**Kick-off memo: tracked bomb disposal robot**

Police disposal teams need a portable tracked robot that goes in where an officer would otherwise walk up to a suspect parcel. It looks, grips, lifts and carries the parcel away. We plan 30 a year.

**Targets**
- Mass 38 kg ready to run, for a two-person lift.
- No wider than 550 mm, for train aisles.
- 4 km/h on the level.
- Stairs of 35° with 180 mm risers.
- Hold 5 kg straight ahead, 1.75 m from the arm's base axis. Lift 15 kg close in.
- Grip objects up to 180 mm wide.
- Two hours of mixed work on a 24 V battery, mostly slow moves and waiting. The battery is changed in the field without tools.
- Rain, mud, and hosing down after use.
- Radio control at 500 m in the open. A lost link or a stop command must cut the drives, and the arm must keep its load.
- The operator must see ahead, behind and into the grip, and must be able to inspect a parcel from a distance.

**Must fit**
- The teams' accessories clamp to MIL-STD-1913 rail: 21.2 mm wide, slots 5.23 mm wide at 10.01 mm pitch. Leave at least 100 mm of free rail on each side of the deck.

**Cost**
- Parts and bought units under €35,000 per robot. All dedicated tooling together under €20,000.

**Who makes it**
- We are a small special-machinery firm with sheet metal, welding, turning, milling and electronics assembly. Foundries, moulders, forges, extruders, rubber firms, gear cutters, printers, spring makers and coaters are all within reach.

Please come back with a layout, the load cases and an honest list of what misses.

The designer's answer:

## What stairs and an outstretched parcel ask

A 180 mm riser on a 35° stair puts the nosings 180 / sin 35° = 314 mm apart. To rest on two nosings at all times, the robot needs more than 628 mm of track. The same length ahead is meant to keep it upright with 5 kg held far out.

I estimate 43.7 kg for the finished robot, so I size the drives for 429 N of weight and not for the 38 kg target.

## Long on the stairs, short in the aisle

| Choice | Taken | Alternative | Why it loses |
|---|---|---|---|
| Base | Tracks with 549 mm between axles, plus flippers reaching 322 mm further | Fixed tracks of the full 871 mm | Always 322 mm longer, also when carried or turned on a landing |
| Flipper gear | 18:54 spur pair | Worm | The elbow's size of worm wheel has a tip radius of 52 mm; the deck leaves 46 mm above the shaft |
| Shoulder | Strain-wave set, 160:1 | The elbow's 50:1 worm | 240 N m would need 240 / (50 × 0.3) = 16 N m from the gearmotor, nearly twice the elbow's |
| Reach | Forearm that is drawn out 400 mm by hand | Fixed long forearm | Stands 400 mm further out when folded |
| Hull | Milled from plate | Casting | Pattern costs spread over 30 a year, and the seats need milling anyway |

The front axle is 108 mm high, below the riser, so the main tracks alone would push against the step. The flippers climb it first.

The arm folds over the deck. Its turret stands 108 mm behind the front axle, and the stowed elbow ends ahead of the rear frame. The battery can then lift out behind it.

## Two drives through one axle

Each track motor drives a hollow axle through 44:52 gears. One cross shaft for both flippers runs inside the two axles, so neither drive adds width.

- With the whole 429 N on one flipper, the axle's inner and outer bearings stand 20 mm apart and the load acts 95 mm from the inner one. The outer bearing sees 429 × 95 / 20 = 2.0 kN, against roughly 5 kN static rating.
- A slip hub lets go at 200 N m. If one flipper takes all of it, the shaft's 16 mm square end, its weakest section, sees 200,000 / (0.208 × 16³) = 235 MPa in shear. That calls for quenched and tempered 42CrMo4.
- A one-piece gear case holds both gear shafts on both sides of the teeth, so the tooth force stays out of the thin hull.

## Torque, axis by axis

| Axis | Needed | Rated |
|---|---|---|
| Track, each | 429 × sin 35° / 2 × 0.098 m = 12 N m | 11.5 × 52/44 × 0.96 = 13 N m, 30 peak |
| Flippers | Whole weight at the tips: 429 × 0.322 = 138 N m | 50 × 3 × 0.96 = 144 N m, 185 peak |
| Turret | 5 kg at 1.95 m on a 10° cross slope: 17 N m, plus the arm | 0.36 × 2 × 100 × 0.63 = 45 N m |
| Shoulder | 5 kg at 1.86 m: 91 N m, plus the arm | 1.2 × 2 × 160 × 0.63 = 242 N m |
| Elbow | 5 kg at 1.41 m: 69 N m, plus forearm and hand | 8.4 × 50 × 0.3 = 126 N m |
| Wrist | 15 kg at 0.37 m: 54 N m, plus the hand | 5.7 × 36 × 0.3 = 61.6 N m |
| Roll | 5 kg gripped 150 mm off centre: 7.4 N m | 10 N m |
| Jaws | 15 kg held by friction: 147 N | 6.9 × 20 × 0.3 = 41.4 N m for both fingers together, so 197 N per pad on 105 mm links |
| Camera tilt | 0.5 kg, 50 mm off the axis: 0.25 N m | 0.8 N m |

Camera pan turns about a vertical axis and meets little but friction; it has 1.5 N m. The jaws need a friction coefficient of 147 / (2 × 197) = 0.37, so the pads are rubber. Wet or muddy, rubber can fall below this and drop the parcel. Heavy lifts therefore need a second pair of jaws, whose tips reach under the parcel and still leave 180 mm between them; whether they get under one that lies flat is to be tested. The length of these tips has to be worked out: if they were only as long as the first pair's, a parcel 180 mm wide would have to be less than 70 mm high, or it would meet the finger links.

The elbow and wrist use worms, which lock by themselves at rest and cost less than more strain-wave sets. Shaken, they could creep, so their motors have brakes. At the shoulder, four 6 mm dowels on a 46 mm circle carry the 350 N m peak: 3.8 kN each, or 135 MPa in shear. Their holes are reamed through both pieces together, so all four share the load.

At full stroke 114 mm of the inner tube stays inside the outer one. A dog-point screw locks it every 100 mm.

## What each piece is made of

The tooling limit decides most of this. Only the tracks get moulds.

| Pieces | Material | Process, and what it asks |
|---|---|---|
| Hull, deck, rear panel, fuse hatch | Aluminium 6061-T6 | Milled from plate, powder coated; open pockets with round corners |
| Most housings, carriers, brackets and machined covers | 6061-T6 | Milled or turned; bearing seats reachable from the ends |
| Link tubes; rails and clamps | 6061-T6 | Sawn from tube or extrusion, then drilled or slotted |
| Shoulder shaft, link root, spindles, finger links, flipper plates | 7075-T6 | Turned or milled |
| Drive axles, flipper shaft, track gears, worms, elbow and wrist shafts | 42CrMo4 | Turned; gears hobbed, worms hardened |
| Flipper gears | 16MnCr5 | Hobbed, case-hardened, bores ground |
| Track pulleys, skids, sliders | Acetal | Turned or milled |
| Battery cover, board boxes, camera pod | PA12 | Printed from powder; no mould |
| Tracks | Natural rubber | Moulded round a bought aramid band |
| Board tray, lids | 5052-H32 | Laser-cut flat |
| Gaskets | Foam, EPDM | Cut from sheet |

Motors, reducers, bearings, bronze worm wheels, slip rings, cameras and radio are bought.

## Water out, wires through

Foam gaskets of 1.5 mm are squeezed to 1 mm against solid stops. Lip seals and O-rings close the axles. The hull breathes through a membrane vent.

Slip rings carry the wires through the turret, the roll axis and the camera's pan axis. The arm's cable loops outside the shoulder, passes through the hollow elbow shaft, and follows the telescope in a U held by a gutter. The wrist shaft is hollow for the hand's wires.

Two stop relays in series feed the track, flipper and arm drives. A stop opens both, and the brakes close when power goes.

## Building and servicing it

1. Axle gears, flipper gear case, cross shaft, axle carriers and track motors go into the open hull.
2. Boards, rear panel and wiring follow, then pulleys, tracks and flippers.
3. The deck closes the hull. Camera and antenna posts, turret, shoulder and arm go on top.
4. Fuse hatch, battery and cover come last.

The arm clamps to the same rails as the accessories and comes off as a unit. Jack screws tension the main tracks. Thumb screws open the battery and the fuses.

## Against the brief

| Target | Verdict |
|---|---|
| 38 kg | Missed: about 43.7 kg estimated; the catalogue reducers are heavy. 5.7 kg must still go, first from the elbow outward, since a lighter hull, turret or shoulder costs balance; or may the arm be carried separately? That is for the buyer to say |
| 550 mm wide | Met: 2 × (223 + 10 + 4.5) = 475 mm |
| 4 km/h | Met: 2 rev/s × 2π × 0.098 m = 4.4 km/h |
| 35° stairs | To be tested: rolling losses push the motors past their rated torque, so heat decides. With a 5 kg parcel the slope alone asks 13.4 N m per track. The motors' temperature over a full climb has to be worked out first; if it is too high, they must be stronger |
| 5 kg at 1.75 m ahead | Reach is 1.95 m. Balance to be tested: the centre of gravity is estimated 49 mm behind the flipper tips |
| 15 kg close in | Missed for a wet or muddy parcel, which can slip from the rubber pads until the second jaws are designed. Dry, to be tested: with the forearm level and the hand hanging, the load takes 94 of the elbow's 126 N m, which leaves 32 for the forearm and hand |
| 180 mm grip | Met: 2 × 105 × sin 72.5° = 200 mm |
| Two hours | To be tested: 25.2 V × 14 Ah = 353 Wh allows 176 W on average |
| Battery change without tools | Met: four thumb screws |
| Rain and hosing | To be tested |
| 500 m radio; stop and hold | To be tested |
| Views | Four cameras: front, rear, gripper, zoom on pan and tilt; sight lines to be tested |
| Accessory rail | Met: 150 mm free behind the arm on each side |
| Cost | Not costed: quotes are needed for the parts, against €35,000, and for the two track moulds and any other tooling, against €20,000; served by milling and printing without tools, worms at two joints, and a telescope without a motor |

Weak spots I still have to cure:
- Held out sideways, 5 kg would tip the robot. The controller limits the arm from its joint angles, but no sensor weighs the load; the operator must choose the right load setting. Strain gauges on the link root must replace that choice: they feel the arm's moment however far the telescope is drawn out, and the controller must stop the arm by it. Until then this guard is missed, and a wrong setting can tip the robot. The gauges' place and seal, their amplifier and its wires to the arm's bus have to be worked out; their accuracy is to be tested.
- The elbow has little in hand at full reach: 126 − 69 = 57 N m for the forearm and hand. The wrist has 7 N m left for the hand under 15 kg. The moments of these pieces have to be worked out before release; where they are too high, the pieces must be lighter or the gearmotor larger.
- A motor driver on the joint board sheds an estimated 3.2 W without thermal vias and would overheat. That board must change before release: the number of vias, the copper they lead to and the driver's temperature in its closed box have to be worked out.

The model does not yet have the changes I call for: it still shows the robot at about 43.7 kg, with only the first pair of jaws, no strain gauges on the link root and no thermal vias under that motor driver.

design.py (build123d, millimetres) builds the pieces and their assembly, and ends with product, the parts list, where each made piece names the folder of its shop programs. Its other words: bodies: what moves as one, the first standing still; joins: how the copies of a body hold; joints: a tree, each at 0 in the pose drawn; stops: copies that meet at the end of a range; loops: pins that close a linkage; couples: gears, screws, belts and cables; order: each copy with the way it comes from, and how far; show: about six seconds of the product at work; yearly: how many are made in a year; spec: the ratings, loads, sizes and flows of such a product; drives: what moves each axis; tools: tool points with their payload; harnesses: wires and cables with their ends, holds and runs, cut to length; tolerances: datums, sizes and fits that matter, by piece. Part 1 of 5:

FILE: design.py
"""X right, y forward from the rear axle, z up."""

from collections import defaultdict, namedtuple
from contextlib import contextmanager
from itertools import accumulate
from math import acos, asin, atan, atan2, cos, degrees, dist, hypot, pi, radians, sin, sqrt, tan

from build123d import *


# ---- Pose
WRIST_ANGLE, ROLL_ANGLE, JAW_ANGLE = 19, 78, 42

# ---- Standard parts
PITCH = {3: 0.5, 4: 0.7, 5: 0.8, 6: 1.0, 8: 1.25}
FINE_PITCH = {12: 1.5, 16: 1.5}  # EN 60423, glands and sockets
CLEARANCE = {3: 3.4, 4: 4.5, 5: 5.5, 6: 6.6, 8: 9}
CAP_HEAD = {3: (5.5, 2.5), 4: (7, 3), 5: (8.5, 4), 6: (10, 5), 8: (13, 6)}  # ISO 4762: head, key
SMALL_KEY = {3: 2, 4: 2.5, 5: 3, 6: 4}  # ISO 7380 and ISO 10642
BEARINGS = {"6906": (30, 47, 9), "6905": (25, 42, 9), "6904": (20, 37, 9), "6902": (15, 28, 7), "6809": (45, 58, 7), "6805": (25, 37, 7),
            "6804": (20, 32, 7), "6800": (10, 19, 5), "686": (6, 13, 5), "7002": (15, 32, 9), "7901": (12, 24, 6), "71812": (60, 78, 10)}
CIRCLIPS = {25: (23.9, 1.2, 4.4), 15: (14.3, 1.0, 3.6)}  # DIN 471: groove, thickness, lug
E_CLIP = 24, 2, 44, 21.9  # DIN 6799: groove, thickness, outside, mouth
KEYS = {16: (5, 2, 2.3), 12: (4, 1.5, 1.8), 10: (3, 1.2, 1.4), 8: (2, 0.8, 1.0)}  # DIN 6885: width, height over the shaft, depth in the hub
LEAD_IN, CORNER_LEAD_IN = 0.5, 2  # the second takes the corners off a hexagon or square
PRESS, PLASTIC_PRESS = 0.02, 0.08
BOND = 0.03  # play for retaining compound, where a press would load a motor's or sensor's bearings
TILT_FLAT = 2.5
SLEEVE, SLEEVE_BORE = 5.5, 4.7  # silicone sleeving that lines the narrow wire ways

# ---- Belts and tracks: pitch, teeth of the two pulleys and of the loop, centre distance, width, inside and outside of the pitch line, tooth radius and height
Belt = namedtuple("Belt", "pitch first second teeth centres width inside outside tooth height")
MAIN_TRACK = Belt(7 * pi, 20, 28, 74, 549, 76, 2, 2, 4, 4)
FLIPPER_TRACK = Belt(7 * pi, 28, 8, 48, 322.3, 22, 2, 2, 4, 4)
ARM_BELT = Belt(5, 32, 16, 60, 89.1, 9, 0.57, 1.1, 1.5, 2.05)  # HTD 300-5M
TILT_BELT = Belt(2, 20, 20, 82, 62, 6, 0.25, 0.4, 0.55, 0.75)  # GT2 164
BELT_TRAVEL = 1.5  # a belt's motor slides so far each way, to fit and to tension it
CORD, CORD_EDGE = 0.8, 1.5  # the band on a track's pitch line, and the rubber beside it
CLEAT_FOOT, CLEAT_TOP, MAIN_CLEAT, FLIPPER_CLEAT = 13, 8, 8, 5
MAIN_RIB, FLIPPER_RIB, RIB_HEIGHT = 10, 6, 4.5
PULLEY_WIDTH, PULLEY_RIM, PULLEY_WEB = 66, 8, 6
TRACK_X, FLIPPER_X = 158, 210
REAR_Z, FRONT_Z = 80, 108
RISE = asin((FRONT_Z - REAR_Z) / MAIN_TRACK.centres)
FRONT_Y = MAIN_TRACK.centres * cos(RISE)


def ring(diameter, count, start=0):
    """Points on a bolt circle."""
    turns = [radians(start + 360 * k / count) for k in range(count)]
    return [(diameter / 2 * cos(a), diameter / 2 * sin(a)) for a in turns]


def grid(us, vs):
    return [(u, v) for u in us for v in vs]


def both(size, middle=0):
    return middle - size, middle + size


def tight(d, by=PRESS):
    """A bore that grips a bearing or a dowel. Shafts keep the nominal size, as a bearing's bore lies under it."""
    return round(d - by, 2)


def pitch_radius(belt, teeth):
    return belt.pitch * teeth / (2 * pi)


def rim_steps(belt, teeth, width, rib):
    """A track pulley's outside, with the groove for the guide rib."""
    d = 2 * (pitch_radius(belt, teeth) - belt.inside)
    return [(d, -rib / 2 - 0.5), (d - 2 * RIB_HEIGHT - 1, rib / 2 + 0.5), (d, width / 2)]


# ---- Hull
HULL_HALF, HULL_REAR, HULL_FRONT, HULL_BOTTOM, HULL_TOP, NOSE_RADIUS = 112, -64, 638, 60, 150, 14
NOSE_BEVEL = 6  # the nose stays inside the backs of the tracks, so that a kerb or a stair meets the cleats
WALL, FLOOR_Z, DRIVE_FLOOR_Z, DRIVE_BAY_Y, BULKHEAD_Y = 5, 62.5, 64, 446, 96
GASKET, FOAM, GASKET_STOP = 1, 1.5, 8  # closed-cell foam, squeezed a third as far as the stops round the screws
DECK, PANEL = 5, 6
DECK_Z = HULL_TOP + GASKET + DECK
POST_X, POST_FOOT_Y, SKID_Y, SKID_SCREW = 104, 30, 280, 50
POST_SCREWS = grid(both(POST_X), both(POST_FOOT_Y))
WALL_POSTS, THIN_WALL = (140, *both(SKID_SCREW, SKID_Y), 420), 3.5
DECK_SCREWS = grid(both(POST_X), WALL_POSTS) + grid(both(45), (HULL_REAR + 8,)) + grid(both(HULL_HALF - 9), (HULL_FRONT - 9,))
GEAR_POST_X, GEAR_POST_Y, GEAR_POST_D = 105, 504, 8.5  # a slim post beside the track gears carries the deck under the arm foot's front edge
GEAR_POSTS = grid(both(GEAR_POST_X), (GEAR_POST_Y,))
DECK_STOPS = DECK_SCREWS + GEAR_POSTS + POST_SCREWS
PANEL_SCREWS = grid((-106, 106), (68, 144)) + grid(both(20), (68, 144))
PANEL_OPENING = (both(101), (76, 136))
REAR_LAMP, REAR_LAMP_SIZE = (-64, 126), (72, 44)
REAR_WINDOW, REAR_WINDOW_SIZE = (-57, 90), (94, 20)
SWITCH, SWITCH_SCREW = (88, 115), 18
TOW_Z, TOW_SCREW, TOW_EYE = 102, 29, 14
FRONT_CAMERA = (0, 135)
BATTERY_Y, BATTERY_SIZE = -2, (150, 72, 97.5)  # it lifts out behind the stowed elbow
BATTERY_PAD, PAD_SEAT = (72, 36, 5), 7.5
COVER_HALF, COVER_Y, COVER_HEIGHT = 95, (-62, 104), 30
COVER_SCREWS = grid(both(88), (-55,)) + grid(both(84), (97,))  # the front pair stands closer: the cover fits one way only
NICHE, FINGER_NOTCH = 42, 17  # room for finger and thumb round a thumb screw, and at each side of the pack
DECK_SOCKETS, POWER_SOCKET = [(-45, 195), (-86, 135)], (-10, 195)  # the arm's signals, the camera post, the arm's supply
DECK_GLANDS = [(88, 130), (66, 150)]  # antenna and audio
HATCH_AT, HATCH_SIZE, HATCH_RIM, HATCH, HATCH_SCREWS = (53, 204), (80, 40), 7, 3, grid((0,), both(26))  # over the row of fuses
DECK_POCKETS = (grid(((-97, -79), (79, 97)), [(-44, 88)]) + grid([both(74)], ((240, 420), (430, HULL_FRONT - 16)))
                + [((-72, -6), (60, 94)), (both(54), (104, 170)), ((-96, -60), (152, 204)), ((-74, 0), (212, 270))])
TRAY_Z, TRAY_Y, TRAY_SCREWS, BOARD_Z = 72, (116, 440), grid(both(66), (185, 375)), 80
TRAY, BELT_LID = 3, 3
TRAY_WINDOWS = (grid(((-8, 58), (74, 88)), [(134, 240)]) + grid(((-88, -74), (-58, -16)), [(134, 210)]) + grid([(-88, -16)], ((226, 244), (306, 332)))
                + grid(((-88, -38), (38, 88)), ((348, 366), (384, 422))) + [((-4, 88), (258, 332)), (both(28), (348, 422))])
BOARDS = {"Supply board": (96, 130), "Control board": (80, 100), "Drive board": (60, 96), "Joint board": (70, 50)}
HULL_BOARDS = [("Supply board", 45, 187), ("Control board", -50, 172), *(("Drive board", x, 385) for x in (64, -64, 0))]
BATTERY_PADS, ARM_OUTLET, MOTOR_OUTLET = (24, -58), (-6, 36), (0, 39.5)  # on the supply and drive boards
RADIO, RADIO_SCREWS = (-50, 275), grid(both(36), both(20))

# ---- Rails: MIL-STD-1913
RAIL_X, RAIL_Y, RAIL_HEIGHT = 84, (-205, 165), 9.5
RAIL_HALF = [(8, 0), (8, 3.4), (10.6, 6), (10.6, 6.6), (7.7, RAIL_HEIGHT)]
SLOT_WIDTH, SLOT_DEPTH, SLOT_PITCH, SLOTS = 5.23, 3, 10.01, range(-19, 16)
RAIL_SCREWS = [(0, k * SLOT_PITCH) for k in (-18, -12, -6, 0, 6, 14)]
CLAMP_SECTION = [(8.3, 1), (24, 1), (24, RAIL_HEIGHT), (21, RAIL_HEIGHT), (21, 9), (10.9, 9), (10.9, 6.3), (8.3, 3.7)]
CLAMP_LENGTH, CLAMP_SCREWS = 110, grid((16,), (-42, 0, 42))

# ---- Gearmotors: (diameter, length) of gearhead, motor, and brake with encoder; pilot, bolt circle, thread, screws, shaft, its length, key
Motor = namedtuple("Motor", "body pilot circle thread screws shaft reach key")
TRACK_MOTOR = Motor([(56, 36), (72, 28), (46, 16)], 32, 44, 4, 4, 16, 22, 18)
TRACK_COLLAR, TRACK_THREAD = (20, 3), (4, 10)  # the pinion is drawn against a collar by a screw in the shaft's end
FLIPPER_MOTOR = Motor([(56, 78), (50, 28), (46, 18)], 32, 44, 4, 4, 12, 48, 36)
TURRET_MOTOR = Motor([(44, 38)], 22, 32, 3, 4, 8, 19, 11)
SHOULDER_MOTOR = Motor([(40, 38), (38, 38), (39, 19)], 22, 32, 3, 4, 8, 20, 11)
ELBOW_MOTOR = Motor([(40, 58), (38, 56), (39, 26)], 22, 32, 3, 4, 10, 18, 11)
WRIST_MOTOR = Motor([(32, 43), (30, 57), (28, 25)], 17, 26, 3, 4, 8, 18, 11)
ROLL_MOTOR = Motor([(32, 50), (26, 40), (22, 22)], 17, 26, 3, 4, 10, 26, 16)
JAW_MOTOR = Motor([(32, 46), (26, 40), (22, 22)], 17, 26, 3, 4, 8, 18, 11)
PAN_MOTOR = ROLL_MOTOR._replace(body=[(32, 43), (26, 25), (22, 10)])
TILT_MOTOR = Motor([(22, 28), (20, 17), (21, 7)], 9, 17, 3, 2, 6, 18, 0)

# ---- Gears: module, teeth, width
Gear = namedtuple("Gear", "module teeth width")
AXLE_GEAR, TRACK_PINION = Gear(1.5, 52, 9), Gear(1.5, 44, 8)
FLIPPER_GEAR, FLIPPER_PINION = Gear(1.5, 54, 16), Gear(1.5, 18, 16)
SHAFT_SPLINE, SPLINE_TIP = Gear(1, 23, 27), 24.8  # carries the flippers' torque from the slip hub into their shaft
JAW_WHEEL = Gear(1.5, 20, 14)
BACKLASH = 0.15

# ---- Running gear. A turned piece is (start, outside steps, inside steps); a step is (diameter, where it ends).
AXLE_HEX, GEAR_HEX, CARRIER_SCREWS, HUB_SCREWS = 25, 26, ring(68, 6), ring(52, 6)
GEAR_X, TRACK_MOTOR_X, FLIPPER_GEAR_X, FLIPPER_MOTOR_X, SLIP_SEAT = 92, 82, 50, 34, 35
BRACKET, BRACKET_SCREWS = 8, (-20, 0, 20)
TRACK_MOTOR_Y = FRONT_Y - AXLE_GEAR.module * (AXLE_GEAR.teeth + TRACK_PINION.teeth) / 2
PINION_HUB = TRACK_MOTOR_X + TRACK_COLLAR[1] - GEAR_X, 12.5
TRACK_PINION_BLANK = (PINION_HUB[0], [(28, 0), (69, TRACK_PINION.width), (28, PINION_HUB[1])], [(TRACK_MOTOR.shaft, PINION_HUB[1])])
PINION_CAP = (0, [(24, 3)], [])
FLIPPER_MOTOR_ANGLE = -12  # the motor lies under the front camera
FLIPPER_MOTOR_AT = ring(FLIPPER_GEAR.module * (FLIPPER_GEAR.teeth + FLIPPER_PINION.teeth), 1, FLIPPER_MOTOR_ANGLE)[0]
CASE_SPAN, CASE_GAP, CASE_BOSS, CASE_MOTOR_WALL = (FLIPPER_MOTOR_X, 84), (42, 73), 3, 6  # the flippers' gear case, across the hull
CASE_Z, CASE_RIB, CASE_SILL, RIB_WIDTH = 74, -36, 78, 12  # it stands on a cross rib behind the axle and on the nose's sill
CASE_SCREWS = grid((CASE_RIB,), (38, 78.5)) + grid((CASE_SILL,), (38, 58, 78.5))
SENSOR_X, SENSOR_FOOT, SENSOR_EAR = -40, both(9), 31  # the flippers' angle is read on their shaft, beyond the slip hub
PINION_BLANK = (-8, [(20, 0), (30, FLIPPER_PINION.width), (20, 34)], [(12, 34)])
GEAR_WEB, GEAR_RECESS, WEB_FILLET = (4, 12), 69, 0.8  # the slip hub grips the flipper gear's web, inside its rim
FLIPPER_GEAR_BLANK = (0, [(84, FLIPPER_GEAR.width)], [(GEAR_RECESS, GEAR_WEB[0]), (SLIP_SEAT, GEAR_WEB[1]), (GEAR_RECESS, FLIPPER_GEAR.width)])
CARRIER = (-2, [(55.97, 0), (80, 7), (54, 36)], [(tight(47), 27), (45, 34), (40, 36)])
CARRIER_SPACER = (0, [(46.9, 11)], [(43, 11)])
AXLE_END, BUSH_LENGTH, RING_GLAND = 102.9, 11, 1.6  # an O-ring lies between the bush and the step in the axle's bore
DRIVE_AXLE = (-27, [(25.95, -22.1, 0.4, 0), (E_CLIP[0], -20), (30, 27, 2.1, 0), (35, 38), (30, 62, 0, CORNER_LEAD_IN), (24.95, 99), (23.9, 100.3), (24.95, AXLE_END)],
              [(22, 35), (20.5, AXLE_END - BUSH_LENGTH - RING_GLAND), (22, AXLE_END)])
AXLE_HEXES = [(GEAR_HEX, (-20, -2)), (AXLE_HEX, (38, 62))]
HUB_END = 53
DRIVE_HUB = (-8, [(66, 0), (35.95, HUB_END)], [(25, HUB_END)])
AXLE_GEAR_BLANK = (0, [(81, AXLE_GEAR.width), (36, 18)], [(GEAR_HEX, 18)])
PULLEY_RECESS, PULLEY_HOLES = 177, ring(120, 6, 30)
HOOP, HOOP_HALF = 5.5, 10  # a hoop inside the rim bridges the guide groove
PULLEY_HOOP = PULLEY_RECESS - 2 * HOOP
PULLEY_SEAT, SLEEVE_HOLE, WASHER = -1, 8, (15, 1, 5.3)  # the hub screws clamp metal sleeves, which are pressed into both pulleys and drive them
DRIVE_SLEEVE = (0, *([(d, FLIPPER_X + PULLEY_SEAT - TRACK_X)] for d in (SLEEVE_HOLE + PLASTIC_PRESS, WASHER[2])))
FRONT_PULLEY = (-PULLEY_WIDTH / 2, rim_steps(MAIN_TRACK, 28, PULLEY_WIDTH, MAIN_RIB) + [(66, 38)],
                [(PULLEY_RECESS, 2 - HOOP_HALF - HOOP), (PULLEY_HOOP, 0, HOOP, 0), (36, 38)])
REAR_PULLEY = (-PULLEY_WIDTH / 2, rim_steps(MAIN_TRACK, 20, PULLEY_WIDTH, MAIN_RIB), [(tight(28, PLASTIC_PRESS), -11), (24, 11), (tight(28, PLASTIC_PRESS), PULLEY_WIDTH / 2)])
FLIPPER_PULLEY = (-14, [(66, -11)] + rim_steps(FLIPPER_TRACK, 28, 22, FLIPPER_RIB), [(36, PULLEY_SEAT), (69, 1), (PULLEY_HOOP, 6), (PULLEY_RECESS, 11)])
REAR_HUB, HUB_CAP, HUB_CAP_SCREWS = 42, 2, ring(35, 6)
TIP_PULLEY = (-11, rim_steps(FLIPPER_TRACK, 8, 22, FLIPPER_RIB), [(tight(19, PLASTIC_PRESS), -6), (16, 6), (tight(19, PLASTIC_PRESS), 11)])
REAR_STUB = (-3, [(14.97, 0), (28, 4), (19, 20), (15, 56)], [])
STUB_CAP = (0, [(20, 5)], [(6.6, 5)])
TIP_AXLE = (-13, [(13, -11), (10, 18.5)], [])
STUB_THREAD, TIP_THREAD, SHAFT_THREAD = (6, 13), (5, 13), (6, 14)
TIP_SPACER, TIP_SLEEVE = (0, [(13, 2)], [(10.1, 2)]), (-6, [(13, 6)], [(10.1, 6)])
TIP_SLIDE, TIP_TRAVEL, TIP_END = ((-8, 15), both(8), (0, 6)), (-7, 3), 22  # inward to fit the track, outward to tension it
FLIPPER_CAP = (0, [(44, 4.5)], [(6.6, 4.5)])
SLIDE, SLIDE_HALF, JACK_Y, JACK_SCREW, SLIDE_TRAVEL = 8, 44, 59, 10, (-8, 5)
FLIPPER_PLATE_X, FLIPPER_PLATE, FLIPPER_BOSS, FLIPPER_SHAFT, FLIPPER_FLATS = 223, 10, 7, 20, 16
SQUARE_SPAN = FLIPPER_PLATE_X - FLIPPER_BOSS, FLIPPER_PLATE_X + FLIPPER_PLATE - 0.3
JOURNAL, WAIST, SHAFT_END, SPLINE_X = FLIPPER_SHAFT - BOND, 18, 19.4, CASE_GAP[1] - SHAFT_SPLINE.width  # its ends pass the O-rings untouched
TO_WAIST, TO_END, BUSH_JOURNAL = (JOURNAL - WAIST) / 2, (JOURNAL - SHAFT_END) / 2, 194
CROSS_SHAFT = (-SQUARE_SPAN[1], [(SHAFT_END, -SQUARE_SPAN[0], CORNER_LEAD_IN, 0), (JOURNAL, -BUSH_JOURNAL, TO_END, TO_WAIST), (WAIST, SENSOR_X + 4),
                                 (JOURNAL, SENSOR_X + 20, TO_WAIST, TO_WAIST), (WAIST, CASE_SPAN[0] - 8), (JOURNAL, SPLINE_X, TO_WAIST, 0), (SPLINE_TIP, CASE_GAP[1]),
                                 (JOURNAL, CASE_SPAN[1] + 4, 0, TO_WAIST), (WAIST, BUSH_JOURNAL), (JOURNAL, SQUARE_SPAN[0], TO_WAIST, TO_END),
                                 (SHAFT_END, SQUARE_SPAN[1], 0, CORNER_LEAD_IN)], [])
JOURNAL_SLEEVE = (0, [(25 - BOND, 9)], [(FLIPPER_SHAFT, 9)])  # fills the outer bearing, which the spline has to pass

# ---- Turret and shoulder
TURRET_Y, TURRET_SEAT, TURRET_FACE, TURRET_PLATE, FOOT_WING, FOOT_TAIL, TAIL_WALL = 440, 47, 21, 10, 13, 20, 3
TURRET_PILOT, CAPSULE_ROTOR, ROTOR_TOP, ROTOR_BUSH = 44, 10, 79, 14
FOOT_Z = DECK_Z + RAIL_HEIGHT
TURRET_TOP = FOOT_Z + TURRET_SEAT + TURRET_FACE + TURRET_PLATE
UNIT_SCREWS, UNIT_OUTPUT_SCREWS, UNIT_INPUT_SCREWS, UNIT_INPUT_Z = ring(102, 12), ring(57, 12), ring(35.5, 6), -33.5
SHROUD = (0.2, [(122, 19)], [(115.2, 9), (90.4, 19)])
TURRET_PULLEY = (-12, [(2 * (pitch_radius(ARM_BELT, ARM_BELT.first) - ARM_BELT.inside), 0)], [(26, 0)])
BELT_LID_SCREWS, CAPSULE_SCREWS = grid(both(40), (20,)) + grid(both(34), (-42,)) + grid(both(27), (-105,)), ring(34, 3, 90)
LINK_X, SHOULDER_Y, SHOULDER_Z, LINK_LENGTH = 10, TURRET_Y + 100, 318, 440
SHOULDER_RADIUS, SHOULDER_DROP, SHOULDER_MOTOR_ANGLE = 60, SHOULDER_Z - TURRET_TOP, 215
CUP_Z, SPLINE_Z, INPUT_Z, MOTOR_Z, BELT_Z = -14, -37.8, -51.8, -60, -74  # along the shoulder's axis, from the link's middle
SPLINE_SCREWS, CUP_SCREWS, RETAINER_SCREWS, SPLINE_LIP = ring(100, 12, 20), ring(40, 8), ring(90, 6), 3
ROOT_SCREWS, ROOT_DOWELS, ROOT_PILOT, ROOT_SEAL = ring(46, 4, 22.5), ring(46, 4, 67.5), 16, (65, 73, 4)
SHOULDER_FEET = grid((-42, -4), both(30))
SHOULDER_MOTOR_AT = ring(2 * ARM_BELT.centres, 1, SHOULDER_MOTOR_ANGLE)[0]
SHOULDER_COVER_SCREWS = ring(78, 3, SHOULDER_MOTOR_ANGLE + 60)
OUTPUT_SHAFT = (-4, [(25.98, 0), (66, 4), (60, 23.8)], [(19, 1), (ROOT_PILOT, 23.8)])
RETAINER_TOP = 4.5
RETAINER = (0, [(102, RETAINER_TOP)], [(ROOT_SEAL[1], RETAINER_TOP)])
INPUT_SHAFT = (-80, [(15, -59), (18, -58), (14, -25), (12.5, -18), (10, -13)], [])
INPUT_LIP = 36, 1.5, 25  # outside, height and bore of the lip behind the input bearing, which takes the wave generator's thrust
INPUT_KEYS = [(-48, 4), (BELT_Z + 0.5, 4.5)]
ROOT_NECK, ROOT_SPIGOT = 76, 45

# ---- Worm joints: wheel, worm's pitch diameter, tube, housing radius, half length, spigot, side of the tube, bearings, hexagons, bore, gap, hub, motor
WormJoint = namedtuple("WormJoint", "wheel worm tube radius half spigot side large small thrust hexagon stub bore gap hub motor")
ELBOW = WormJoint(Gear(2, 50, 16), 24, 50, 62, 54, 32, 1, "6906", "6805", "7002", 25, 25, 20, 5, 50, ELBOW_MOTOR)
WRIST = WormJoint(Gear(1.5, 36, 14), 18, 40, 39, 38, 28, -1, "6804", "6902", "7901", 17, 24, 10, 1, 15, WRIST_MOTOR)
TUBE_WALL, TUBE_CORNER, TUBE_SCREW, WORM_COVER, MOTOR_PLATE, WORM_CAP, SENSOR = 2, 4, 10, 4, 6, 9, 8
ELBOW_Y, ELBOW_Z = SHOULDER_Y - LINK_LENGTH, SHOULDER_Z - (ELBOW.wheel.module * ELBOW.wheel.teeth + ELBOW.worm) / 2

# ---- Forearm; lengths run forward from the elbow
FOREARM_X, FOREARM_Z, FOREARM_LENGTH, STROKE = LINK_X + ELBOW.tube + ELBOW.gap, 345, 636, 400
FOREARM_RISE, FOREARM_DRUM, FOREARM_NECK, OUTER_END = FOREARM_Z - ELBOW_Z, 46, 1, 560
GUIDE_BUSH, COLLAR, SLIDER, CLAMP_AT = 35, 30, 25, -14
SLIDERS = FOREARM_NECK + ROOT_SPIGOT, OUTER_END - GUIDE_BUSH - STROKE - SLIDER  # the first carries the inner tube's end, the second is the stop
INDEX_STEP, DOG, DOG_LENGTH = 100, 5.5, 1.8  # the lock screw's dog point (ISO 4028) enters a hole in the inner tube
INDEX_HOLES = [(OUTER_END + CLAMP_AT - out, 0) for out in range(0, STROKE + 1, INDEX_STEP)]
STRIP, TUBE_PLUG = (14, 1), 5  # a strip bonded under these holes and a plug in the tube's tail keep rain from the wrist's motor
COLLAR_SCREWS = grid(both(12), (-20,))
GUTTER_SECTION = [(0, 0), (50, 0), (50, 1.5), (2, 1.5), (2, 18.5), (50, 18.5), (50, 20), (0, 20)]  # keeps the telescope's cable loop upright
GUTTER = (230, 510)
WRIST_Y, WRIST_Z = ELBOW_Y + FOREARM_LENGTH, FOREARM_Z + (WRIST.wheel.module * WRIST.wheel.teeth + WRIST.worm) / 2
WRIST_BOX = (both(42), (-56, 88), (0, 33))
WRIST_BOX_SCREWS, WRIST_BOARD = grid(both(37), (-51, 83)), (0, 53)
WRIST_BOX_PORTS, BOX_PORT = [(0, 18), (-36, 18)], 10
VENT_AT, VENT_HOLE = (66, 16), 12
DECK_VENT, DECK_VENT_HOLE = (0, 560), VENT_HOLE + 0.1  # the hull breathes under the shoulder; the hole leaves room for the powder coat
LINK_PORT, SENSOR_PORT, TELESCOPE_PORT, LEAD_WAY = (232, 6), (212, -10), 20, 8

# ---- Roll and pan unit; z = 0 is the motor's face
SPIN_PAD, SPIN_PORT, SPIN_WIRE, SPIN_FLANGE = 27, -15, 22.3, 68
PAN_TOP, ROLL_TOP, SPIN_RIM = 62, 70, 6.3  # the spindles' faces, and how far below them the housings end
ROLL_BEARING = 55  # the roll's front bearing stands beyond the slip ring, 44 from the rear one
COLLAR_PLUGS = [(0, 40)]  # screws close the two holes through which the pan's slip ring is bonded in
SPIN_PLATE = (0, [(47.95, 6), (36.95, 11)], [(17, 6), (34, 11)])
SPIN_SPACER = (0, [(36.9, 9)], [(33.5, 9)])
SPINDLE = (7.5, [(25, 9.7), (23.9, 11), (25, 34), (30, 56), (SPIN_FLANGE, PAN_TOP)], [(ROLL_MOTOR.shaft, 40), (24, PAN_TOP)])
ROLL_SPINDLE = (7.5, [(25, 9.7), (23.9, 11), (25, 18), (28, 34), (30, ROLL_BEARING), (45, 62), (49, 64), (SPIN_FLANGE, ROLL_TOP)],
                [(ROLL_MOTOR.shaft, 40), (24, 62), (28, ROLL_TOP)])
SPIN_SCREWS, PAD_SCREWS, FLANGE_SCREWS, FLANGE_WIRE = ring(42, 4, 45), grid(both(20), (13, 27)), grid(both(7), both(27)), ring(36, 1, 135)
HAND_BRACKET, PINCH_BOLT = WRIST.hub, 13.5
HAND_X = FOREARM_X - WRIST.tube / 2 - WRIST.gap - HAND_BRACKET - SPIN_PAD
POD_Y, POD_SPAN, POD_PORT = -66, (-33, -4), -22.5  # the gripper camera stands on the roll unit and pitches with it
CAMERA_COLLAR = (0, [(23, 2.5), (27, 6)], [(20.1, 2), (16.1, 6)])  # sheds that camera's heat outside its pod

# ---- Gripper
GRIP_BACK, GRIP_WALL, GRIP_HALF, GRIP_PLATE, JAW_WORM_D = -110, (-30, -25), 19, 3, 18
FINGER, FINGER_PIVOT, GUIDE_PIVOT, DRIVE_PIN, FINGER_RANGE = 105, (24, 0), (8, 30), 9, 72.5
GRIP_SCREWS, NOSE_SCREWS, NOSE = grid(both(16.5), (-72, -42)), grid(both(5.5), (18,)), (14, 22)
JAW_WORM = (-24.9, [(19, -22), (14, -12), (21, NOSE[0] - 4), (5.96, 21.5)], [(8, -9), (0, 21.5)])
JAW_KEY, JAW_THREAD = (JAW_WORM[0], JAW_WORM[0] + 12), (JAW_WORM[1][1][1], JAW_WORM[1][2][1])
JAW_Z, JAW_HALF, JAW_PAD, PRONG, JAW_SCREWS = (40, 100), 16, 3, 9, [(14, 45.5), (12, 55)]

# ---- Rear frame, antenna and camera head
POST_SIZE, POST_TOP, POST_HOLES, BAR_SIZE = (16, 20), 366, grid((0,), (302, 330)), (24, 12)
ANTENNA_X, ANTENNA_Z, ANTENNA_LENGTH, ANTENNA_D = 127, 352, 378, 20
AUDIO_BOX, AUDIO_SCREWS, SPEAKER_AT, MICROPHONES = ((-42, -4), (242, 292), (0, 34)), [(-37, 247), (-37, 287)], (-23, 267), [(262, 12), (274, 12)]
PAN = (-POST_X + POST_SIZE[0] / 2 - SPIN_PAD, 40, 361)
POST_BRACKET, PAN_BOX, PAN_BOARD, BOX_BOSS = 5, ((-30, 52), (-88, 2), (0, 33)), (11, -53), 7
PAN_BOX_SCREWS, PAN_BOX_FIXINGS, PAN_BOX_PORT = grid((-25, 47), (-83, -3)), [(16, -15), (0, -60)], (-17, 20)
FORK_HALF, FORK_DEPTH, FORK_BASE, FORK_ARM, TILT_MOTOR_Z = 40, 19, 36, 8, 21
TILT_Z = TILT_MOTOR_Z + TILT_BELT.centres
FORK_SCREWS, TILT_COVER_SCREWS = grid(both(14), (6, 31)), grid((0,), (44, 62))
SHELL = (both(29), (-38, 34), (-22, 36))
SHELL_CORNER, LENS_Z, BEZEL_SCREWS, ZOOM_SCREWS, LAMP_SCREWS = 14, 3, grid(both(25.5), (-5, 19)), grid((0,), (-8, 20)), grid((0,), (8, 28))
SHELL_PORT, LAMP_PORT, FORK_PORT = (-28, 19), (0, -4), (-24, TILT_MOTOR_Z)
SHELL_ROOM = both(22.5), (SHELL[2][0] + 4, SHELL[2][1] - 4)
BEZEL_GASKET, BEZEL_GAP = 1, 0.8  # rubber sheet, free and squeezed
DRIVE_TRUNNION = (-6, [(6 - BOND, 0), (18, 10), (8, 11), (6 - BOND, 29)], [])
IDLE_TRUNNION = (-6, [(6 - BOND, 0), (18, 10), (8, 11), (6 - BOND, 18)], [])


# ======== Features
CUT = Mode.SUBTRACT
UP, DOWN = (Align.CENTER, Align.CENTER, Align.MIN), (Align.CENTER, Align.CENTER, Align.MAX)
WAYS = {"+x": (1, 0, 0), "-x": (-1, 0, 0), "+y": (0, 1, 0), "-y": (0, -1, 0), "+z": (0, 0, 1), "-z": (0, 0, -1)}
CENTRE = [(0, 0)]


def frame(origin, z, x):
    return Location(Plane(origin, x_dir=WAYS.get(x, x), z_dir=WAYS.get(z, z)))


def on(side, level, points=CENTRE):
    """Places on the face that looks toward side; a point gives the two other coordinates in their order."""
    k = "xyz".index(side[1])
    return [frame((*p[:k], level, *p[k:]), side, "+y" if k == 0 else "+x") for p in points]


def across(axis, level):
    return {"x": Plane.YZ.offset(level), "y": Plane.XZ.offset(-level), "z": Plane.XY.offset(level)}[axis]


def block(xs, ys, zs, radius=0, axis="z", mode=Mode.ADD):
    """A rectangle, with rounded corners if radius is given, extruded along axis."""
    spans = [xs, ys, zs]
    start, end = spans.pop("xyz".index(axis))
    (u0, u1), (v0, v1) = spans
    with BuildSketch(across(axis, start)) as face:
        with Locations(((u0 + u1) / 2, (v0 + v1) / 2)):
            Rectangle(abs(u1 - u0), abs(v1 - v0))
        if radius:
            fillet(face.vertices(), radius)
    extrude(face.sketch, end - start, dir=WAYS["+" + axis], mode=mode)


def profile(corners, span, axis="z", mode=Mode.ADD):
    """An outline of tangents round (u, v, radius) corners, anticlockwise, extruded along axis. A hollow corner has a negative radius."""
    corners = [(*c, 0)[:3] for c in corners]
    pairs = list(zip(corners, corners[1:] + corners[:1]))
    normals = [atan2(b[1] - a[1], b[0] - a[0]) - acos((a[2] - b[2]) / hypot(b[0] - a[0], b[1] - a[1])) for a, b in pairs]

    def touch(corner, angle):
        return corner[0] + corner[2] * cos(angle), corner[1] + corner[2] * sin(angle)

    with BuildSketch(across(axis, span[0])) as face:
        with BuildLine():
            for k, (a, b) in enumerate(pairs):
                if a[2]:
                    turn = (normals[k] - normals[k - 1]) % (2 * pi) - (2 * pi if a[2] < 0 else 0)
                    ThreePointArc(touch(a, normals[k - 1]), touch(a, normals[k - 1] + turn / 2), touch(a, normals[k]))
                Line(touch(a, normals[k]), touch(b, normals[k]))
        make_face()
    extrude(face.sketch, span[1] - span[0], dir=WAYS["+" + axis], mode=mode)


def disc(d, span, hole=0, points=CENTRE, axis="z", mode=Mode.ADD):
    with BuildSketch(across(axis, span[0])) as face:
        with Locations(*points):
            Circle(d / 2)
            if hole:
                Circle(hole / 2, mode=CUT)
    extrude(face.sketch, span[1] - span[0], dir=WAYS["+" + axis], mode=mode)


def hexagon(flats, span, mode=Mode.ADD):
    with BuildSketch(across("z", span[0])) as face:
        RegularPolygon(flats / 2, 6, major_radius=False)
    extrude(face.sketch, span[1] - span[0], mode=mode)


def hexagon_flats(flats, span):
    """Six flats on a shaft, 0.03 under the bore that they drive."""
    with BuildSketch(across("z", span[0])) as face:
        Circle(flats)
        RegularPolygon((flats - 0.03) / 2, 6, major_radius=False, mode=CUT)
    extrude(face.sketch, span[1] - span[0], mode=CUT)


def keyway(d, span):
    width, _, depth = KEYS[d]
    block((0, d / 2 + depth), both(width / 2), span, mode=CUT)


def motor_slots(motor, at, angle, span):
    """Slots along angle for the pilot and the screws of a belt's motor."""
    with BuildSketch(across("z", span[0])) as face:
        with Locations(Location(at, angle)):
            SlotCenterToCenter(2 * BELT_TRAVEL, motor.pilot + 0.1)
            with Locations(*motor_screws(motor)):
                SlotCenterToCenter(2 * BELT_TRAVEL, CLEARANCE[motor.thread])
    extrude(face.sketch, span[1] - span[0], mode=CUT)


def drill(places, d, depth):
    with Locations(*places):
        Cylinder(d / 2, depth, align=DOWN, mode=CUT)


def countersink(places, d, mouth):
    with Locations(*places):
        Cone(d / 2, mouth / 2, (mouth - d) / 2, align=DOWN, mode=CUT)


def seat(places, d, depth):
    """A bore that fits, with its lead-in."""
    drill(places, d, depth)
    countersink(places, d, d + 2 * LEAD_IN)


def tap(places, m, depth):
    """A blind thread, with the tap drill's run-out below it."""
    drill(places, m, depth)
    drill(places, m - PITCH[m], depth + 2 * PITCH[m])


def sunk(places, m, depth):
    drill(places, CLEARANCE[m], depth)
    countersink(places, CLEARANCE[m], 2.24 * m)


def counterbore(places, m, head_depth, depth):
    drill(places, CLEARANCE[m], depth)
    drill(places, 2 * m, head_depth)


def contour(start, steps, inside=False, lead=LEAD_IN):
    """(radius, z) along a stepped shaft or bore, with a lead-in on each edge that stands out, or with the two that a step gives."""
    way, points = -1 if inside else 1, []
    for k, (d, end, *leads) in enumerate(steps):
        begin = steps[k - 1][1] if k else start
        drops = [way * (d - steps[n][0]) / 2 if 0 <= n < len(steps) else d for n in (k - 1, k + 1)]
        first, last = leads or [lead * (d > 0 and drop > 1.5 * lead and end - begin > 2.5 * lead) for drop in drops]
        points += [(d / 2 - way * first, begin), (d / 2, begin + first), (d / 2, end - last), (d / 2 - way * last, end)]
    return [p for k, p in enumerate(points) if k == 0 or dist(p, points[k - 1]) > 1e-6]


def contours(shape):
    """The outside and the inside of a turned piece; thin ends get smaller lead-ins."""
    start, outside, inside = shape
    inside = inside or [(0, outside[-1][1])]
    lead = LEAD_IN if min(outside[k][0] - inside[k][0] for k in (0, -1)) > 4 else 0.3
    return contour(start, outside, False, lead), contour(start, inside, True, lead)


def turned(shape, mode=Mode.ADD):
    outside, inside = contours(shape)
    points = outside + inside[::-1]
    points = [p for k, p in enumerate(points) if p[0] or points[k - 1][0] or points[(k + 1) % len(points)][0]]
    with BuildSketch(Plane.XZ) as half:
        Polygon(*points, align=None)
    revolve(half.sketch, Axis.Z, mode=mode)


def break_rim(part, axis, end, size):
    """Chamfers the outline of the first (0) or last (-1) face along axis."""
    chamfer(part.faces().filter_by(axis).sort_by(axis)[end].outer_wire().edges(), size)


def tooth_section(gear, helix=0, shift=0, rise=0):
    """Involute teeth of 20 degrees, one of them on +x; the cutter stands shift further out, and the tips rise."""
    m, count, _ = gear
    pitch = m * count / (2 * cos(radians(helix)))
    base, root, tip = pitch * cos(radians(20)), pitch - 1.25 * m + shift, m * (count / 2 + 1) + rise
    low, thickness = max(base, root + m / 4 * bool(helix)), pi * m / 2 - BACKLASH + 2 * shift * tan(radians(20))

    def flank(r, k, side):
        roll = acos(base / max(r, base))
        angle = 2 * pi * k / count + side * (thickness / (2 * pitch) + tan(radians(20)) - radians(20) - tan(roll) + roll)
        return r * cos(angle), r * sin(angle)

    with BuildSketch() as face:
        with BuildLine():
            for k in range(count):
                for side in (-1, 1):
                    ThreePointArc(flank(low, k, side), flank((low + tip) / 2, k, side), flank(tip, k, side))
                    if root < low:
                        Line(flank(root, k, side), flank(low, k, side))
                Line(flank(tip, k, -1), flank(tip, k, 1))
                Line(flank(root, k, 1), flank(root, k + 1, -1))
        make_face()
    return face.face()


def teeth(gear):
    extrude(tooth_section(gear), gear.width, dir=WAYS["+z"])


def throated_teeth(gear, worm):
    """A worm wheel's teeth, which wrap round a right-hand worm of that pitch diameter."""
    m, half = gear.module, gear.width / 2
    helix, crest, twist = degrees(atan(m / worm)), worm / 2 + m, degrees(gear.width / (worm * gear.teeth))
    side = tooth_section(gear, helix, crest - sqrt(crest**2 - half**2), m / 2)
    loft([Location((0, 0, -half), -twist) * side, tooth_section(gear, helix), Location((0, 0, half), twist) * side])


def worm_thread(module, d, span):
    """A right-hand thread of one start; its groove crosses +x at z = 0."""
    lead, root, top = pi * module, d / 2 - 1.25 * module, d / 2 + module + 0.3
    narrow, wide = (lead / 4 + BACKLASH / 2 + (r - d / 2) * tan(radians(20)) for r in (root, top))
    with BuildSketch(Plane.XZ) as groove:
        Polygon((root, -narrow), (top, -wide), (top, wide), (root, narrow), align=None)
    turn = Solid.sweep(groove.sketch.face(), Wire([Edge.make_helix(lead, lead, d / 2)]), is_frenet=True)
    for k in range(int(span[0] // lead) - 1, int(span[1] // lead) + 2):
        add(Pos(0, 0, k * lead) * turn, mode=CUT)


def loop_places(belt):
    """A place for each tooth along the pitch line, with x pointing outward."""
    r1, r2 = pitch_radius(belt, belt.first), pitch_radius(belt, belt.second)
    normal = acos((r1 - r2) / belt.centres)
    wrap, run = r1 * (pi - normal), belt.centres * sin(normal)
    half = wrap + run + r2 * normal
    places = []
    for k in range(belt.teeth):
        s, side = 2 * half * min(k, belt.teeth - k) / belt.teeth, 1 if 2 * k <= belt.teeth else -1
        share = min(max((s - wrap) / run, 0), 1)
        angle = pi - s / r1 if s < wrap else normal - max(s - wrap - run, 0) / r2
        r = r1 + (r2 - r1) * share
        places.append(Location((belt.centres * share + r * cos(angle), side * r * sin(angle), 0), side * degrees(angle)))
    return places


def band(belt, outside, span, mode=Mode.ADD):
    profile([(0, 0, pitch_radius(belt, belt.first) + outside), (belt.centres, 0, pitch_radius(belt, belt.second) + outside)], span, mode=mode)


def tooth_gaps(belt, count, span):
    """A track's gaps are half round; a belt's have its standard depth and rounded entries."""
    r, play = pitch_radius(belt, count) - belt.inside, 0.075 * belt.height
    if belt.height == belt.tooth:
        return disc(2 * (belt.tooth + play), span, points=ring(2 * r, count), mode=CUT)
    with BuildSketch(across("z", span[0])) as section:
        Circle(r)
        with PolarLocations(r, count):
            SlotOverall(2 * (belt.height + play), 2 * (belt.tooth + play), mode=CUT)
        fillet([v for v in section.vertices() if hypot(v.X, v.Y) > r - 0.01], 0.05 * belt.pitch)
    extrude(section.sketch, span[1] - span[0], mode=Mode.INTERSECT)


def motor_length(motor):
    return sum(length for _, length in motor.body)


def motor_screws(motor):
    return ring(motor.circle, motor.screws, 180 / motor.screws)


def board_screws(name, x=0, y=0):
    return grid(both(BOARDS[name][0] / 2 - 4, x), both(BOARDS[name][1] / 2 - 4, y))


def worm_offset(joint):
    return (joint.wheel.module * joint.wheel.teeth + joint.worm) / 2


def chamber(joint):
    return joint.wheel.module * (joint.wheel.teeth + 2) + 3


def cover_screws(joint):
    return ring(2 * joint.radius - 10, 6)


def cap_screws(joint):
    return ring(joint.tube - 10, 4, 45)


def plate_screws(joint):
    return grid(both(joint.tube / 2 - 5.8), both(joint.tube / 2 - 5.8))


def sensor_screws(bore):
    return ring(bore + 19, 2)


def tube_screws(joint, along, middle=0):
    return grid((along,), both(0.3 * joint.tube, middle))


def spigot(joint):
    """Half the width of what plugs into a link's tube; TUBE_WALL is set to each lot of tube as measured."""
    return joint.tube / 2 - TUBE_WALL - 0.05


def wheel_span(joint):
    return BEARINGS[joint.small][2] - joint.tube / 2, joint.tube / 2 - 2 - BEARINGS[joint.large][2]


def cover_shape(joint):
    _, outside, width = BEARINGS[joint.small]
    return -WORM_COVER, [(2 * joint.radius - 3, 0), (chamber(joint) - 0.04, 1.5), (outside + 14, width)], [(outside - 3, 0), (tight(outside), width)]


def shaft_shape(joint):
    half, small, large = joint.tube / 2, BEARINGS[joint.small][0], BEARINGS[joint.large][0]
    groove, clip, _ = CIRCLIPS[small]
    end = half + joint.gap + joint.hub
    steps = [(small, -half - clip - 0.1), (groove, -half), (small, wheel_span(joint)[0]), (large, half - 2, CORNER_LEAD_IN, 0),
             (large + 4, half + joint.gap), (joint.stub + 5, end, 0, CORNER_LEAD_IN)]
    if joint is ELBOW:
        steps += [(groove, end + clip + 0.1), (small - 0.05, end + 4)]
    return -half - WORM_COVER - SENSOR - 1, steps, [(joint.bore, steps[-1][1])]


def can_shape(motor):
    floor = -motor_length(motor) - 5
    return floor - 3, [(52, 6)], [(0, floor), (48, 6)]


def worm_shape(joint):
    m, (d, _, width) = joint.wheel.module, BEARINGS[joint.thrust]
    neck, end = joint.worm - 2.5 * m - 0.2, joint.half + joint.spigot
    tail = 3 - joint.half
    return tail, [(d, tail + width), (neck, -10 * m), (joint.worm + 2 * m, 10 * m), (neck, end - width), (d, end)], [(0, end - 16), (joint.motor.shaft, end)]


def cap_shape(joint):
    outside = BEARINGS[joint.thrust][1]
    return -3, [(outside - 0.05, 0), (joint.tube - 2, WORM_CAP)], [(outside - 5, 5), (0, WORM_CAP)]


def worm_key(joint):
    return joint.half + joint.spigot - 12, joint.half + joint.spigot


# ======== Hull
def hull_outline(span):
    nose = HULL_HALF - NOSE_RADIUS, HULL_FRONT - NOSE_RADIUS
    profile([(-HULL_HALF, HULL_REAR), (HULL_HALF, HULL_REAR), (*nose, NOSE_RADIUS), (-nose[0], nose[1], NOSE_RADIUS)], span)


def case_screws():
    return [(x, FRONT_Y + dy) for dy, x in CASE_SCREWS]


def sensor_foot():
    return [(SENSOR_X + BRACKET / 2, FRONT_Y + dy) for dy in SENSOR_FOOT]


def bracket_screws(x, y):
    return [(x + (BRACKET if x > 0 else -BRACKET) / 2, y + dy) for dy in BRACKET_SCREWS]

def make_hull():
    inner, rib, sill = HULL_HALF - WALL, both(RIB_WIDTH / 2, FRONT_Y + CASE_RIB), FRONT_Y + CASE_SILL - RIB_WIDTH / 2
    with BuildPart() as hull:
        hull_outline((HULL_BOTTOM, HULL_TOP))
        break_rim(hull, Axis.Z, 0, 2)
        with BuildSketch(Plane.XY.offset(DRIVE_FLOOR_Z)) as bays:
            for y0, y1 in ((HULL_REAR + WALL, BULKHEAD_Y), (BULKHEAD_Y + WALL, HULL_FRONT - WALL)):
                with Locations((0, (y0 + y1) / 2)):
                    Rectangle(2 * (HULL_HALF - WALL), y1 - y0)
            with Locations(*DECK_SCREWS, *POST_SCREWS):
                Circle(6, mode=CUT)
            with Locations(*GEAR_POSTS):
                Circle(GEAR_POST_D / 2, mode=CUT)
            fillet([v for v in bays.vertices() if abs(v.X) > HULL_HALF - WALL - 0.1 or not HULL_REAR + WALL + 0.1 < v.Y < HULL_FRONT - WALL - 0.1], 11)
        extrude(amount=HULL_TOP - DRIVE_FLOOR_Z, mode=CUT)
        block(both(inner), (rib[0] - 11, HULL_FRONT - WALL), (DRIVE_FLOOR_Z, CASE_Z))  # rib and sill lead the flippers' torque into the walls
        with BuildSketch(Plane.XY.offset(DRIVE_FLOOR_Z)) as wells:
            for y0, y1 in ((DRIVE_BAY_Y, rib[0]), (rib[1], sill)):
                with Locations((0, (y0 + y1) / 2)):
                    Rectangle(2 * inner, y1 - y0)
            with Locations(*GEAR_POSTS):
                Circle(GEAR_POST_D / 2, mode=CUT)
            fillet(wells.vertices(), 11)
        extrude(amount=CASE_Z - DRIVE_FLOOR_Z, mode=CUT)
        profile([(HULL_FRONT - NOSE_BEVEL, HULL_BOTTOM), (HULL_FRONT, HULL_BOTTOM), (HULL_FRONT, HULL_BOTTOM + NOSE_BEVEL)], both(HULL_HALF), "x", CUT)
        for y0, y1 in zip(WALL_POSTS, (*WALL_POSTS[1:], GEAR_POST_Y)):  # the walls are thinner between the posts
            block(both(HULL_HALF - THIN_WALL), (y0 + 5, y1 - 5), (DRIVE_FLOOR_Z, HULL_TOP), 11, mode=CUT)
        for half, ys in ((96, (44, BULKHEAD_Y - 7)), (96, (TRAY_Y[0] - 8, DRIVE_BAY_Y)), (72, (DRIVE_BAY_Y + 6, rib[0] - 4))):  # the floor is thinner here
            block(both(half), ys, (FLOOR_Z, DRIVE_FLOOR_Z), 11, mode=CUT)
        for xs in ((-96, SENSOR_X - 6), (SENSOR_X + BRACKET + 6, 96)):
            block(xs, (rib[1] + 8, sill - 8), (FLOOR_Z, DRIVE_FLOOR_Z), 11, mode=CUT)
        block(both(BATTERY_SIZE[0] / 2 + 0.3), both(BATTERY_SIZE[1] / 2 + 0.3, BATTERY_Y), (FLOOR_Z, DRIVE_FLOOR_Z), 11, mode=CUT)
        block(both(95), both(12, BULKHEAD_Y), (TRAY_Z, HULL_TOP), mode=CUT)  # the wires cross the bulkhead here
        disc(14, (FLOOR_Z, TRAY_Z), points=TRAY_SCREWS)
        tap(on("+z", TRAY_Z, TRAY_SCREWS), 4, 7)
        disc(GASKET_STOP, (HULL_TOP, HULL_TOP + GASKET), points=DECK_STOPS)
        tap(on("+z", HULL_TOP + GASKET, DECK_STOPS), 4, 8.2)
        for x in both(TRACK_MOTOR_X):
            sunk(on("-z", HULL_BOTTOM, bracket_screws(x, TRACK_MOTOR_Y)), 4, 5)
        sunk(on("-z", HULL_BOTTOM, case_screws() + sensor_foot()), 4, CASE_Z - HULL_BOTTOM)
        for side, x in (("+x", HULL_HALF), ("-x", -HULL_HALF)):
            seat(on(side, x, [(FRONT_Y, FRONT_Z)]), 56, 2)
            drill(on(side, x, [(FRONT_Y, FRONT_Z)]), 42, WALL)
            drill(on(side, x, [(FRONT_Y + u, FRONT_Z + v) for u, v in CARRIER_SCREWS] + grid((JACK_Y,), both(JACK_SCREW, REAR_Z))), 4, WALL + 1)
            tap(on(side, x, grid((*both(POST_FOOT_Y), *both(SKID_SCREW, SKID_Y)), (REAR_Z,))), 5, 9)
        block(PANEL_OPENING[0], (HULL_REAR, HULL_REAR + 16), PANEL_OPENING[1], 7, "y", CUT)
        tap(on("-y", HULL_REAR, PANEL_SCREWS), 4, 6)
        drill(on("+y", HULL_FRONT, [FRONT_CAMERA]), 16.1, WALL)
    return hull.part


def finger_notches(span):
    block(both(FINGER_NOTCH), both(BATTERY_SIZE[1] / 2 + FINGER_NOTCH, BATTERY_Y), span, 9, mode=CUT)


def make_deck_gasket():
    with BuildPart() as gasket:
        hull_outline((0, FOAM))
        block(both(HULL_HALF - 14), (HULL_REAR + 14, HULL_FRONT - 14), (0, FOAM), 8, mode=CUT)
        finger_notches((0, FOAM))
        drill(on("+z", FOAM, DECK_STOPS), GASKET_STOP + 0.5, FOAM)
    return gasket.part


def make_deck():
    with BuildPart() as deck:
        hull_outline((0, DECK))
        break_rim(deck, Axis.Z, -1, 1)
        block(both(BATTERY_SIZE[0] / 2 + 0.3), both(BATTERY_SIZE[1] / 2 + 0.3, BATTERY_Y), (0, DECK), 11, mode=CUT)
        finger_notches((0, DECK))
        block((6, 62), (20, 88), (0, DECK), 9, mode=CUT)  # for the battery's plug and two fingers
        block(*(both(size / 2, at) for size, at in zip(HATCH_SIZE, HATCH_AT)), (0, DECK), 9, mode=CUT)
        for xs, ys in DECK_POCKETS:
            block(xs, ys, (0, 3), 8.5, mode=CUT)
        sunk(on("+z", DECK, DECK_SCREWS + GEAR_POSTS), 4, DECK)
        drill(on("+z", DECK, POST_SCREWS), 4.5, DECK)
        drill(on("+z", DECK, COVER_SCREWS + [(x, TURRET_Y + y) for x in both(RAIL_X) for _, y in RAIL_SCREWS]), 4, DECK)
        drill([Pos(*HATCH_AT) * spot for spot in on("+z", DECK, HATCH_SCREWS)], 4, DECK)
        drill(on("+z", DECK, DECK_SOCKETS + [POWER_SOCKET]), 16, DECK)
        drill(on("+z", DECK, DECK_GLANDS), 12, DECK)
        drill(on("+z", DECK, [DECK_VENT]), DECK_VENT_HOLE, DECK)
    return deck.part


def hatch_outline(span):
    x, y = (size / 2 for size in HATCH_SIZE)
    half = [(x, -y, HATCH_RIM), (x, y, HATCH_RIM), (*HATCH_SCREWS[1], HATCH_RIM)]
    profile(half + [(-u, -v, r) for u, v, r in half], span)


def make_hatch_gasket():
    with BuildPart() as gasket:
        hatch_outline((0, FOAM))
        block(both(HATCH_SIZE[0] / 2), both(HATCH_SIZE[1] / 2 - 2), (0, FOAM), 9, mode=CUT)
        drill(on("+z", FOAM, HATCH_SCREWS), GASKET_STOP + 0.5, FOAM)
    return gasket.part


def make_fuse_hatch():
    top = GASKET + HATCH
    with BuildPart() as hatch:
        hatch_outline((GASKET, top))
        break_rim(hatch, Axis.Z, -1, 0.8)
        block(both(HATCH_SIZE[0] / 2 - 2), both(HATCH_SIZE[1] / 2 - 4), (GASKET, top - 1.5), 7, mode=CUT)
        disc(GASKET_STOP, (0, GASKET), points=HATCH_SCREWS)
        drill(on("+z", top, HATCH_SCREWS), 4.5, top)
        drill(on("+z", top, HATCH_SCREWS), 7.8, 1.2)
    return hatch.part


def make_panel_gasket():
    with BuildPart() as gasket:
        block(both(HULL_HALF), (HULL_BOTTOM + 2, HULL_TOP), (0, FOAM), 2)
        block(*PANEL_OPENING, (0, FOAM), 7, mode=CUT)
        drill(on("+z", FOAM, PANEL_SCREWS), GASKET_STOP + 0.5, FOAM)
    return gasket.part


def make_rear_panel():
    with BuildPart() as panel:
        block(both(HULL_HALF), (HULL_BOTTOM, DECK_Z), (0, PANEL), 3)
        break_rim(panel, Axis.Z, -1, 0.8)
        for (x, y), (wide, high), depth in ((REAR_LAMP, REAR_LAMP_SIZE, 3), (REAR_WINDOW, REAR_WINDOW_SIZE, 2), (SWITCH, (22, 28), PANEL)):
            block(both(wide / 2, x), both(high / 2, y), (PANEL - depth, PANEL), 3.5, mode=CUT)
        block((14, 70), PANEL_OPENING[1], (0, 3), 11, mode=CUT)
        drill(on("+z", PANEL, [REAR_LAMP]), 8, PANEL)
        drill(on("+z", PANEL, [REAR_WINDOW]), 16.1, PANEL)
        drill(on("+z", PANEL, grid(SWITCH[:1], both(SWITCH_SCREW, SWITCH[1]))), 3, PANEL)
        drill(on("+z", PANEL, grid((0,), both(TOW_SCREW, TOW_Z))), 5, PANEL)
        disc(GASKET_STOP, (-GASKET, 0), points=PANEL_SCREWS)
        sunk(on("+z", PANEL, PANEL_SCREWS), 4, PANEL + GASKET)
    return panel.part


def make_tow_bracket():
    top = TOW_EYE + 7
    with BuildPart() as bracket:
        profile([(-36, 0), (-20, 0), (-13, TOW_EYE - 7, -7), (13, TOW_EYE - 7, -7), (20, 0), (36, 0), (33, top - 3, 3), (-33, top - 3, 3)], both(10), "x")
        for end in (0, -1):
            break_rim(bracket, Axis.X, end, 2)
        counterbore(on("+z", top, grid((0,), both(TOW_SCREW))), 5, top - 6.5, top)
    return bracket.part


def cover_hollow():
    """The room inside the battery cover, which goes round the niches of its thumb screws."""
    with BuildSketch() as room:
        with Locations((0, sum(COVER_Y) / 2)):
            Rectangle(2 * COVER_HALF - 6, COVER_Y[1] - COVER_Y[0] - 6)
        with Locations(*COVER_SCREWS):
            Circle(NICHE / 2 + 3, mode=CUT)
    extrude(room.sketch, COVER_HEIGHT - 3, mode=CUT)


def make_cover_gasket():
    with BuildPart() as gasket:
        block(both(COVER_HALF), COVER_Y, (0, FOAM), 6)
        cover_hollow()
        drill(on("+z", FOAM, COVER_SCREWS), GASKET_STOP + 0.5, FOAM)
    return gasket.part


def make_battery_cover():
    with BuildPart() as cover:
        block(both(COVER_HALF), COVER_Y, (GASKET, COVER_HEIGHT), 6)
        fillet(cover.edges().group_by(Axis.Z)[-1], 3)
        cover_hollow()
        disc(GASKET_STOP, (0, GASKET), points=COVER_SCREWS)
        block(both(BATTERY_PAD[0] / 2), both(BATTERY_PAD[1] / 2, BATTERY_Y), (PAD_SEAT, COVER_HEIGHT - 3), 6)
        for x in (-23, 0, 23):
            block(both(9, x), both(BATTERY_PAD[1] / 2 - 4, BATTERY_Y), (PAD_SEAT, COVER_HEIGHT - 3), 2, mode=CUT)
        disc(NICHE, (4, COVER_HEIGHT), points=COVER_SCREWS, mode=CUT)
        drill(on("+z", 4, COVER_SCREWS), 4.5, 4)
        drill(on("+z", 4, COVER_SCREWS), 7.8, 1.2)
    return cover.part


def make_battery_pad():
    with BuildPart() as pad:
        block(both(BATTERY_PAD[0] / 2), both(BATTERY_PAD[1] / 2), (0, BATTERY_PAD[2]), 6)
    return pad.part


def make_board_tray():
    with BuildPart() as tray:
        block(both(96), TRAY_Y, (0, TRAY), 6)
        for name, x, y in HULL_BOARDS:
            drill(on("+z", TRAY, board_screws(name, x, y)), 4.2, TRAY)
        for xs, ys in TRAY_WINDOWS:
            block(xs, ys, (0, TRAY), 6, mode=CUT)
        drill(on("+z", TRAY, TRAY_SCREWS), 4.5, TRAY)
        drill(on("+z", TRAY, [(RADIO[0] + x, RADIO[1] + y) for x, y in RADIO_SCREWS]), 3, TRAY)
    return tray.part


def bare_board(name, outlet=None, pads=None):
    with BuildPart() as board:
        block(both(BOARDS[name][0] / 2), both(BOARDS[name][1] / 2), (0, 1.6), 4)
        drill(on("+z", 1.6, board_screws(name)), 3.2, 1.6)
        if outlet:  # the pegs of a Mega-Fit header
            drill(on("+z", 1.6, grid(both(8, outlet[0]), (outlet[1] - 2.3,))), 3, 1.6)
        if pads:  # the battery's wires
            drill(on("+z", 1.6, grid(both(7, pads[0]), pads[1:])), 4.4, 1.6)
    return board.part


def make_supply_board():
    return bare_board("Supply board", ARM_OUTLET, BATTERY_PADS)


def make_control_board():
    return bare_board("Control board")


def make_drive_board():
    return bare_board("Drive board", MOTOR_OUTLET)


def make_joint_board():
    return bare_board("Joint board")


def make_rail():
    with BuildPart() as rail:
        profile(RAIL_HALF + [(-x, z) for x, z in RAIL_HALF[::-1]], RAIL_Y, "y")
        with Locations(*[(0, k * SLOT_PITCH, RAIL_HEIGHT) for k in SLOTS]):
            Box(24, SLOT_WIDTH, SLOT_DEPTH, align=DOWN, mode=CUT)
        counterbore(on("+z", RAIL_HEIGHT, RAIL_SCREWS), 4, 4.4, RAIL_HEIGHT)
    return rail.part


# ======== Running gear
def toothed_loop(belt, rib=0, cleat=0):
    half, places = belt.width / 2, loop_places(belt)
    with BuildPart() as loop:
        band(belt, belt.outside, both(half))
        band(belt, -belt.inside, both(half), CUT)
        if rib:
            band(belt, 0, both(rib / 2))
            band(belt, -belt.inside - RIB_HEIGHT, both(rib / 2), CUT)
        with BuildSketch() as lug:
            with Locations((-belt.inside, 0)):
                if belt.height > belt.tooth:
                    SlotOverall(2 * belt.height, 2 * belt.tooth)
                else:
                    Circle(belt.tooth)
            Rectangle(20, 20, align=(Align.MIN, Align.CENTER), mode=CUT)
        tooth = extrude(amount=half, both=True, mode=Mode.PRIVATE)
        with Locations(*places):
            add(tooth)
        if cleat:
            with BuildSketch(Plane.YZ.offset(belt.outside - 1)):
                Rectangle(CLEAT_FOOT, belt.width - 0.4)
            with BuildSketch(Plane.YZ.offset(belt.outside + cleat)):
                Rectangle(CLEAT_TOP, belt.width - 1.5 * cleat)
            bar = loft(mode=Mode.PRIVATE)
            with Locations(*places[::2]):
                add(bar)
            add(make_cord_band(belt), mode=CUT)
            drill([place * edge for place in places[::4] for edge in on("+z", half) + on("-z", -half)], 2, CORD_EDGE)  # the mould's pins hold the band
    return loop.part


def make_main_track():
    return toothed_loop(MAIN_TRACK, MAIN_RIB, MAIN_CLEAT)


def make_flipper_track():
    return toothed_loop(FLIPPER_TRACK, FLIPPER_RIB, FLIPPER_CLEAT)
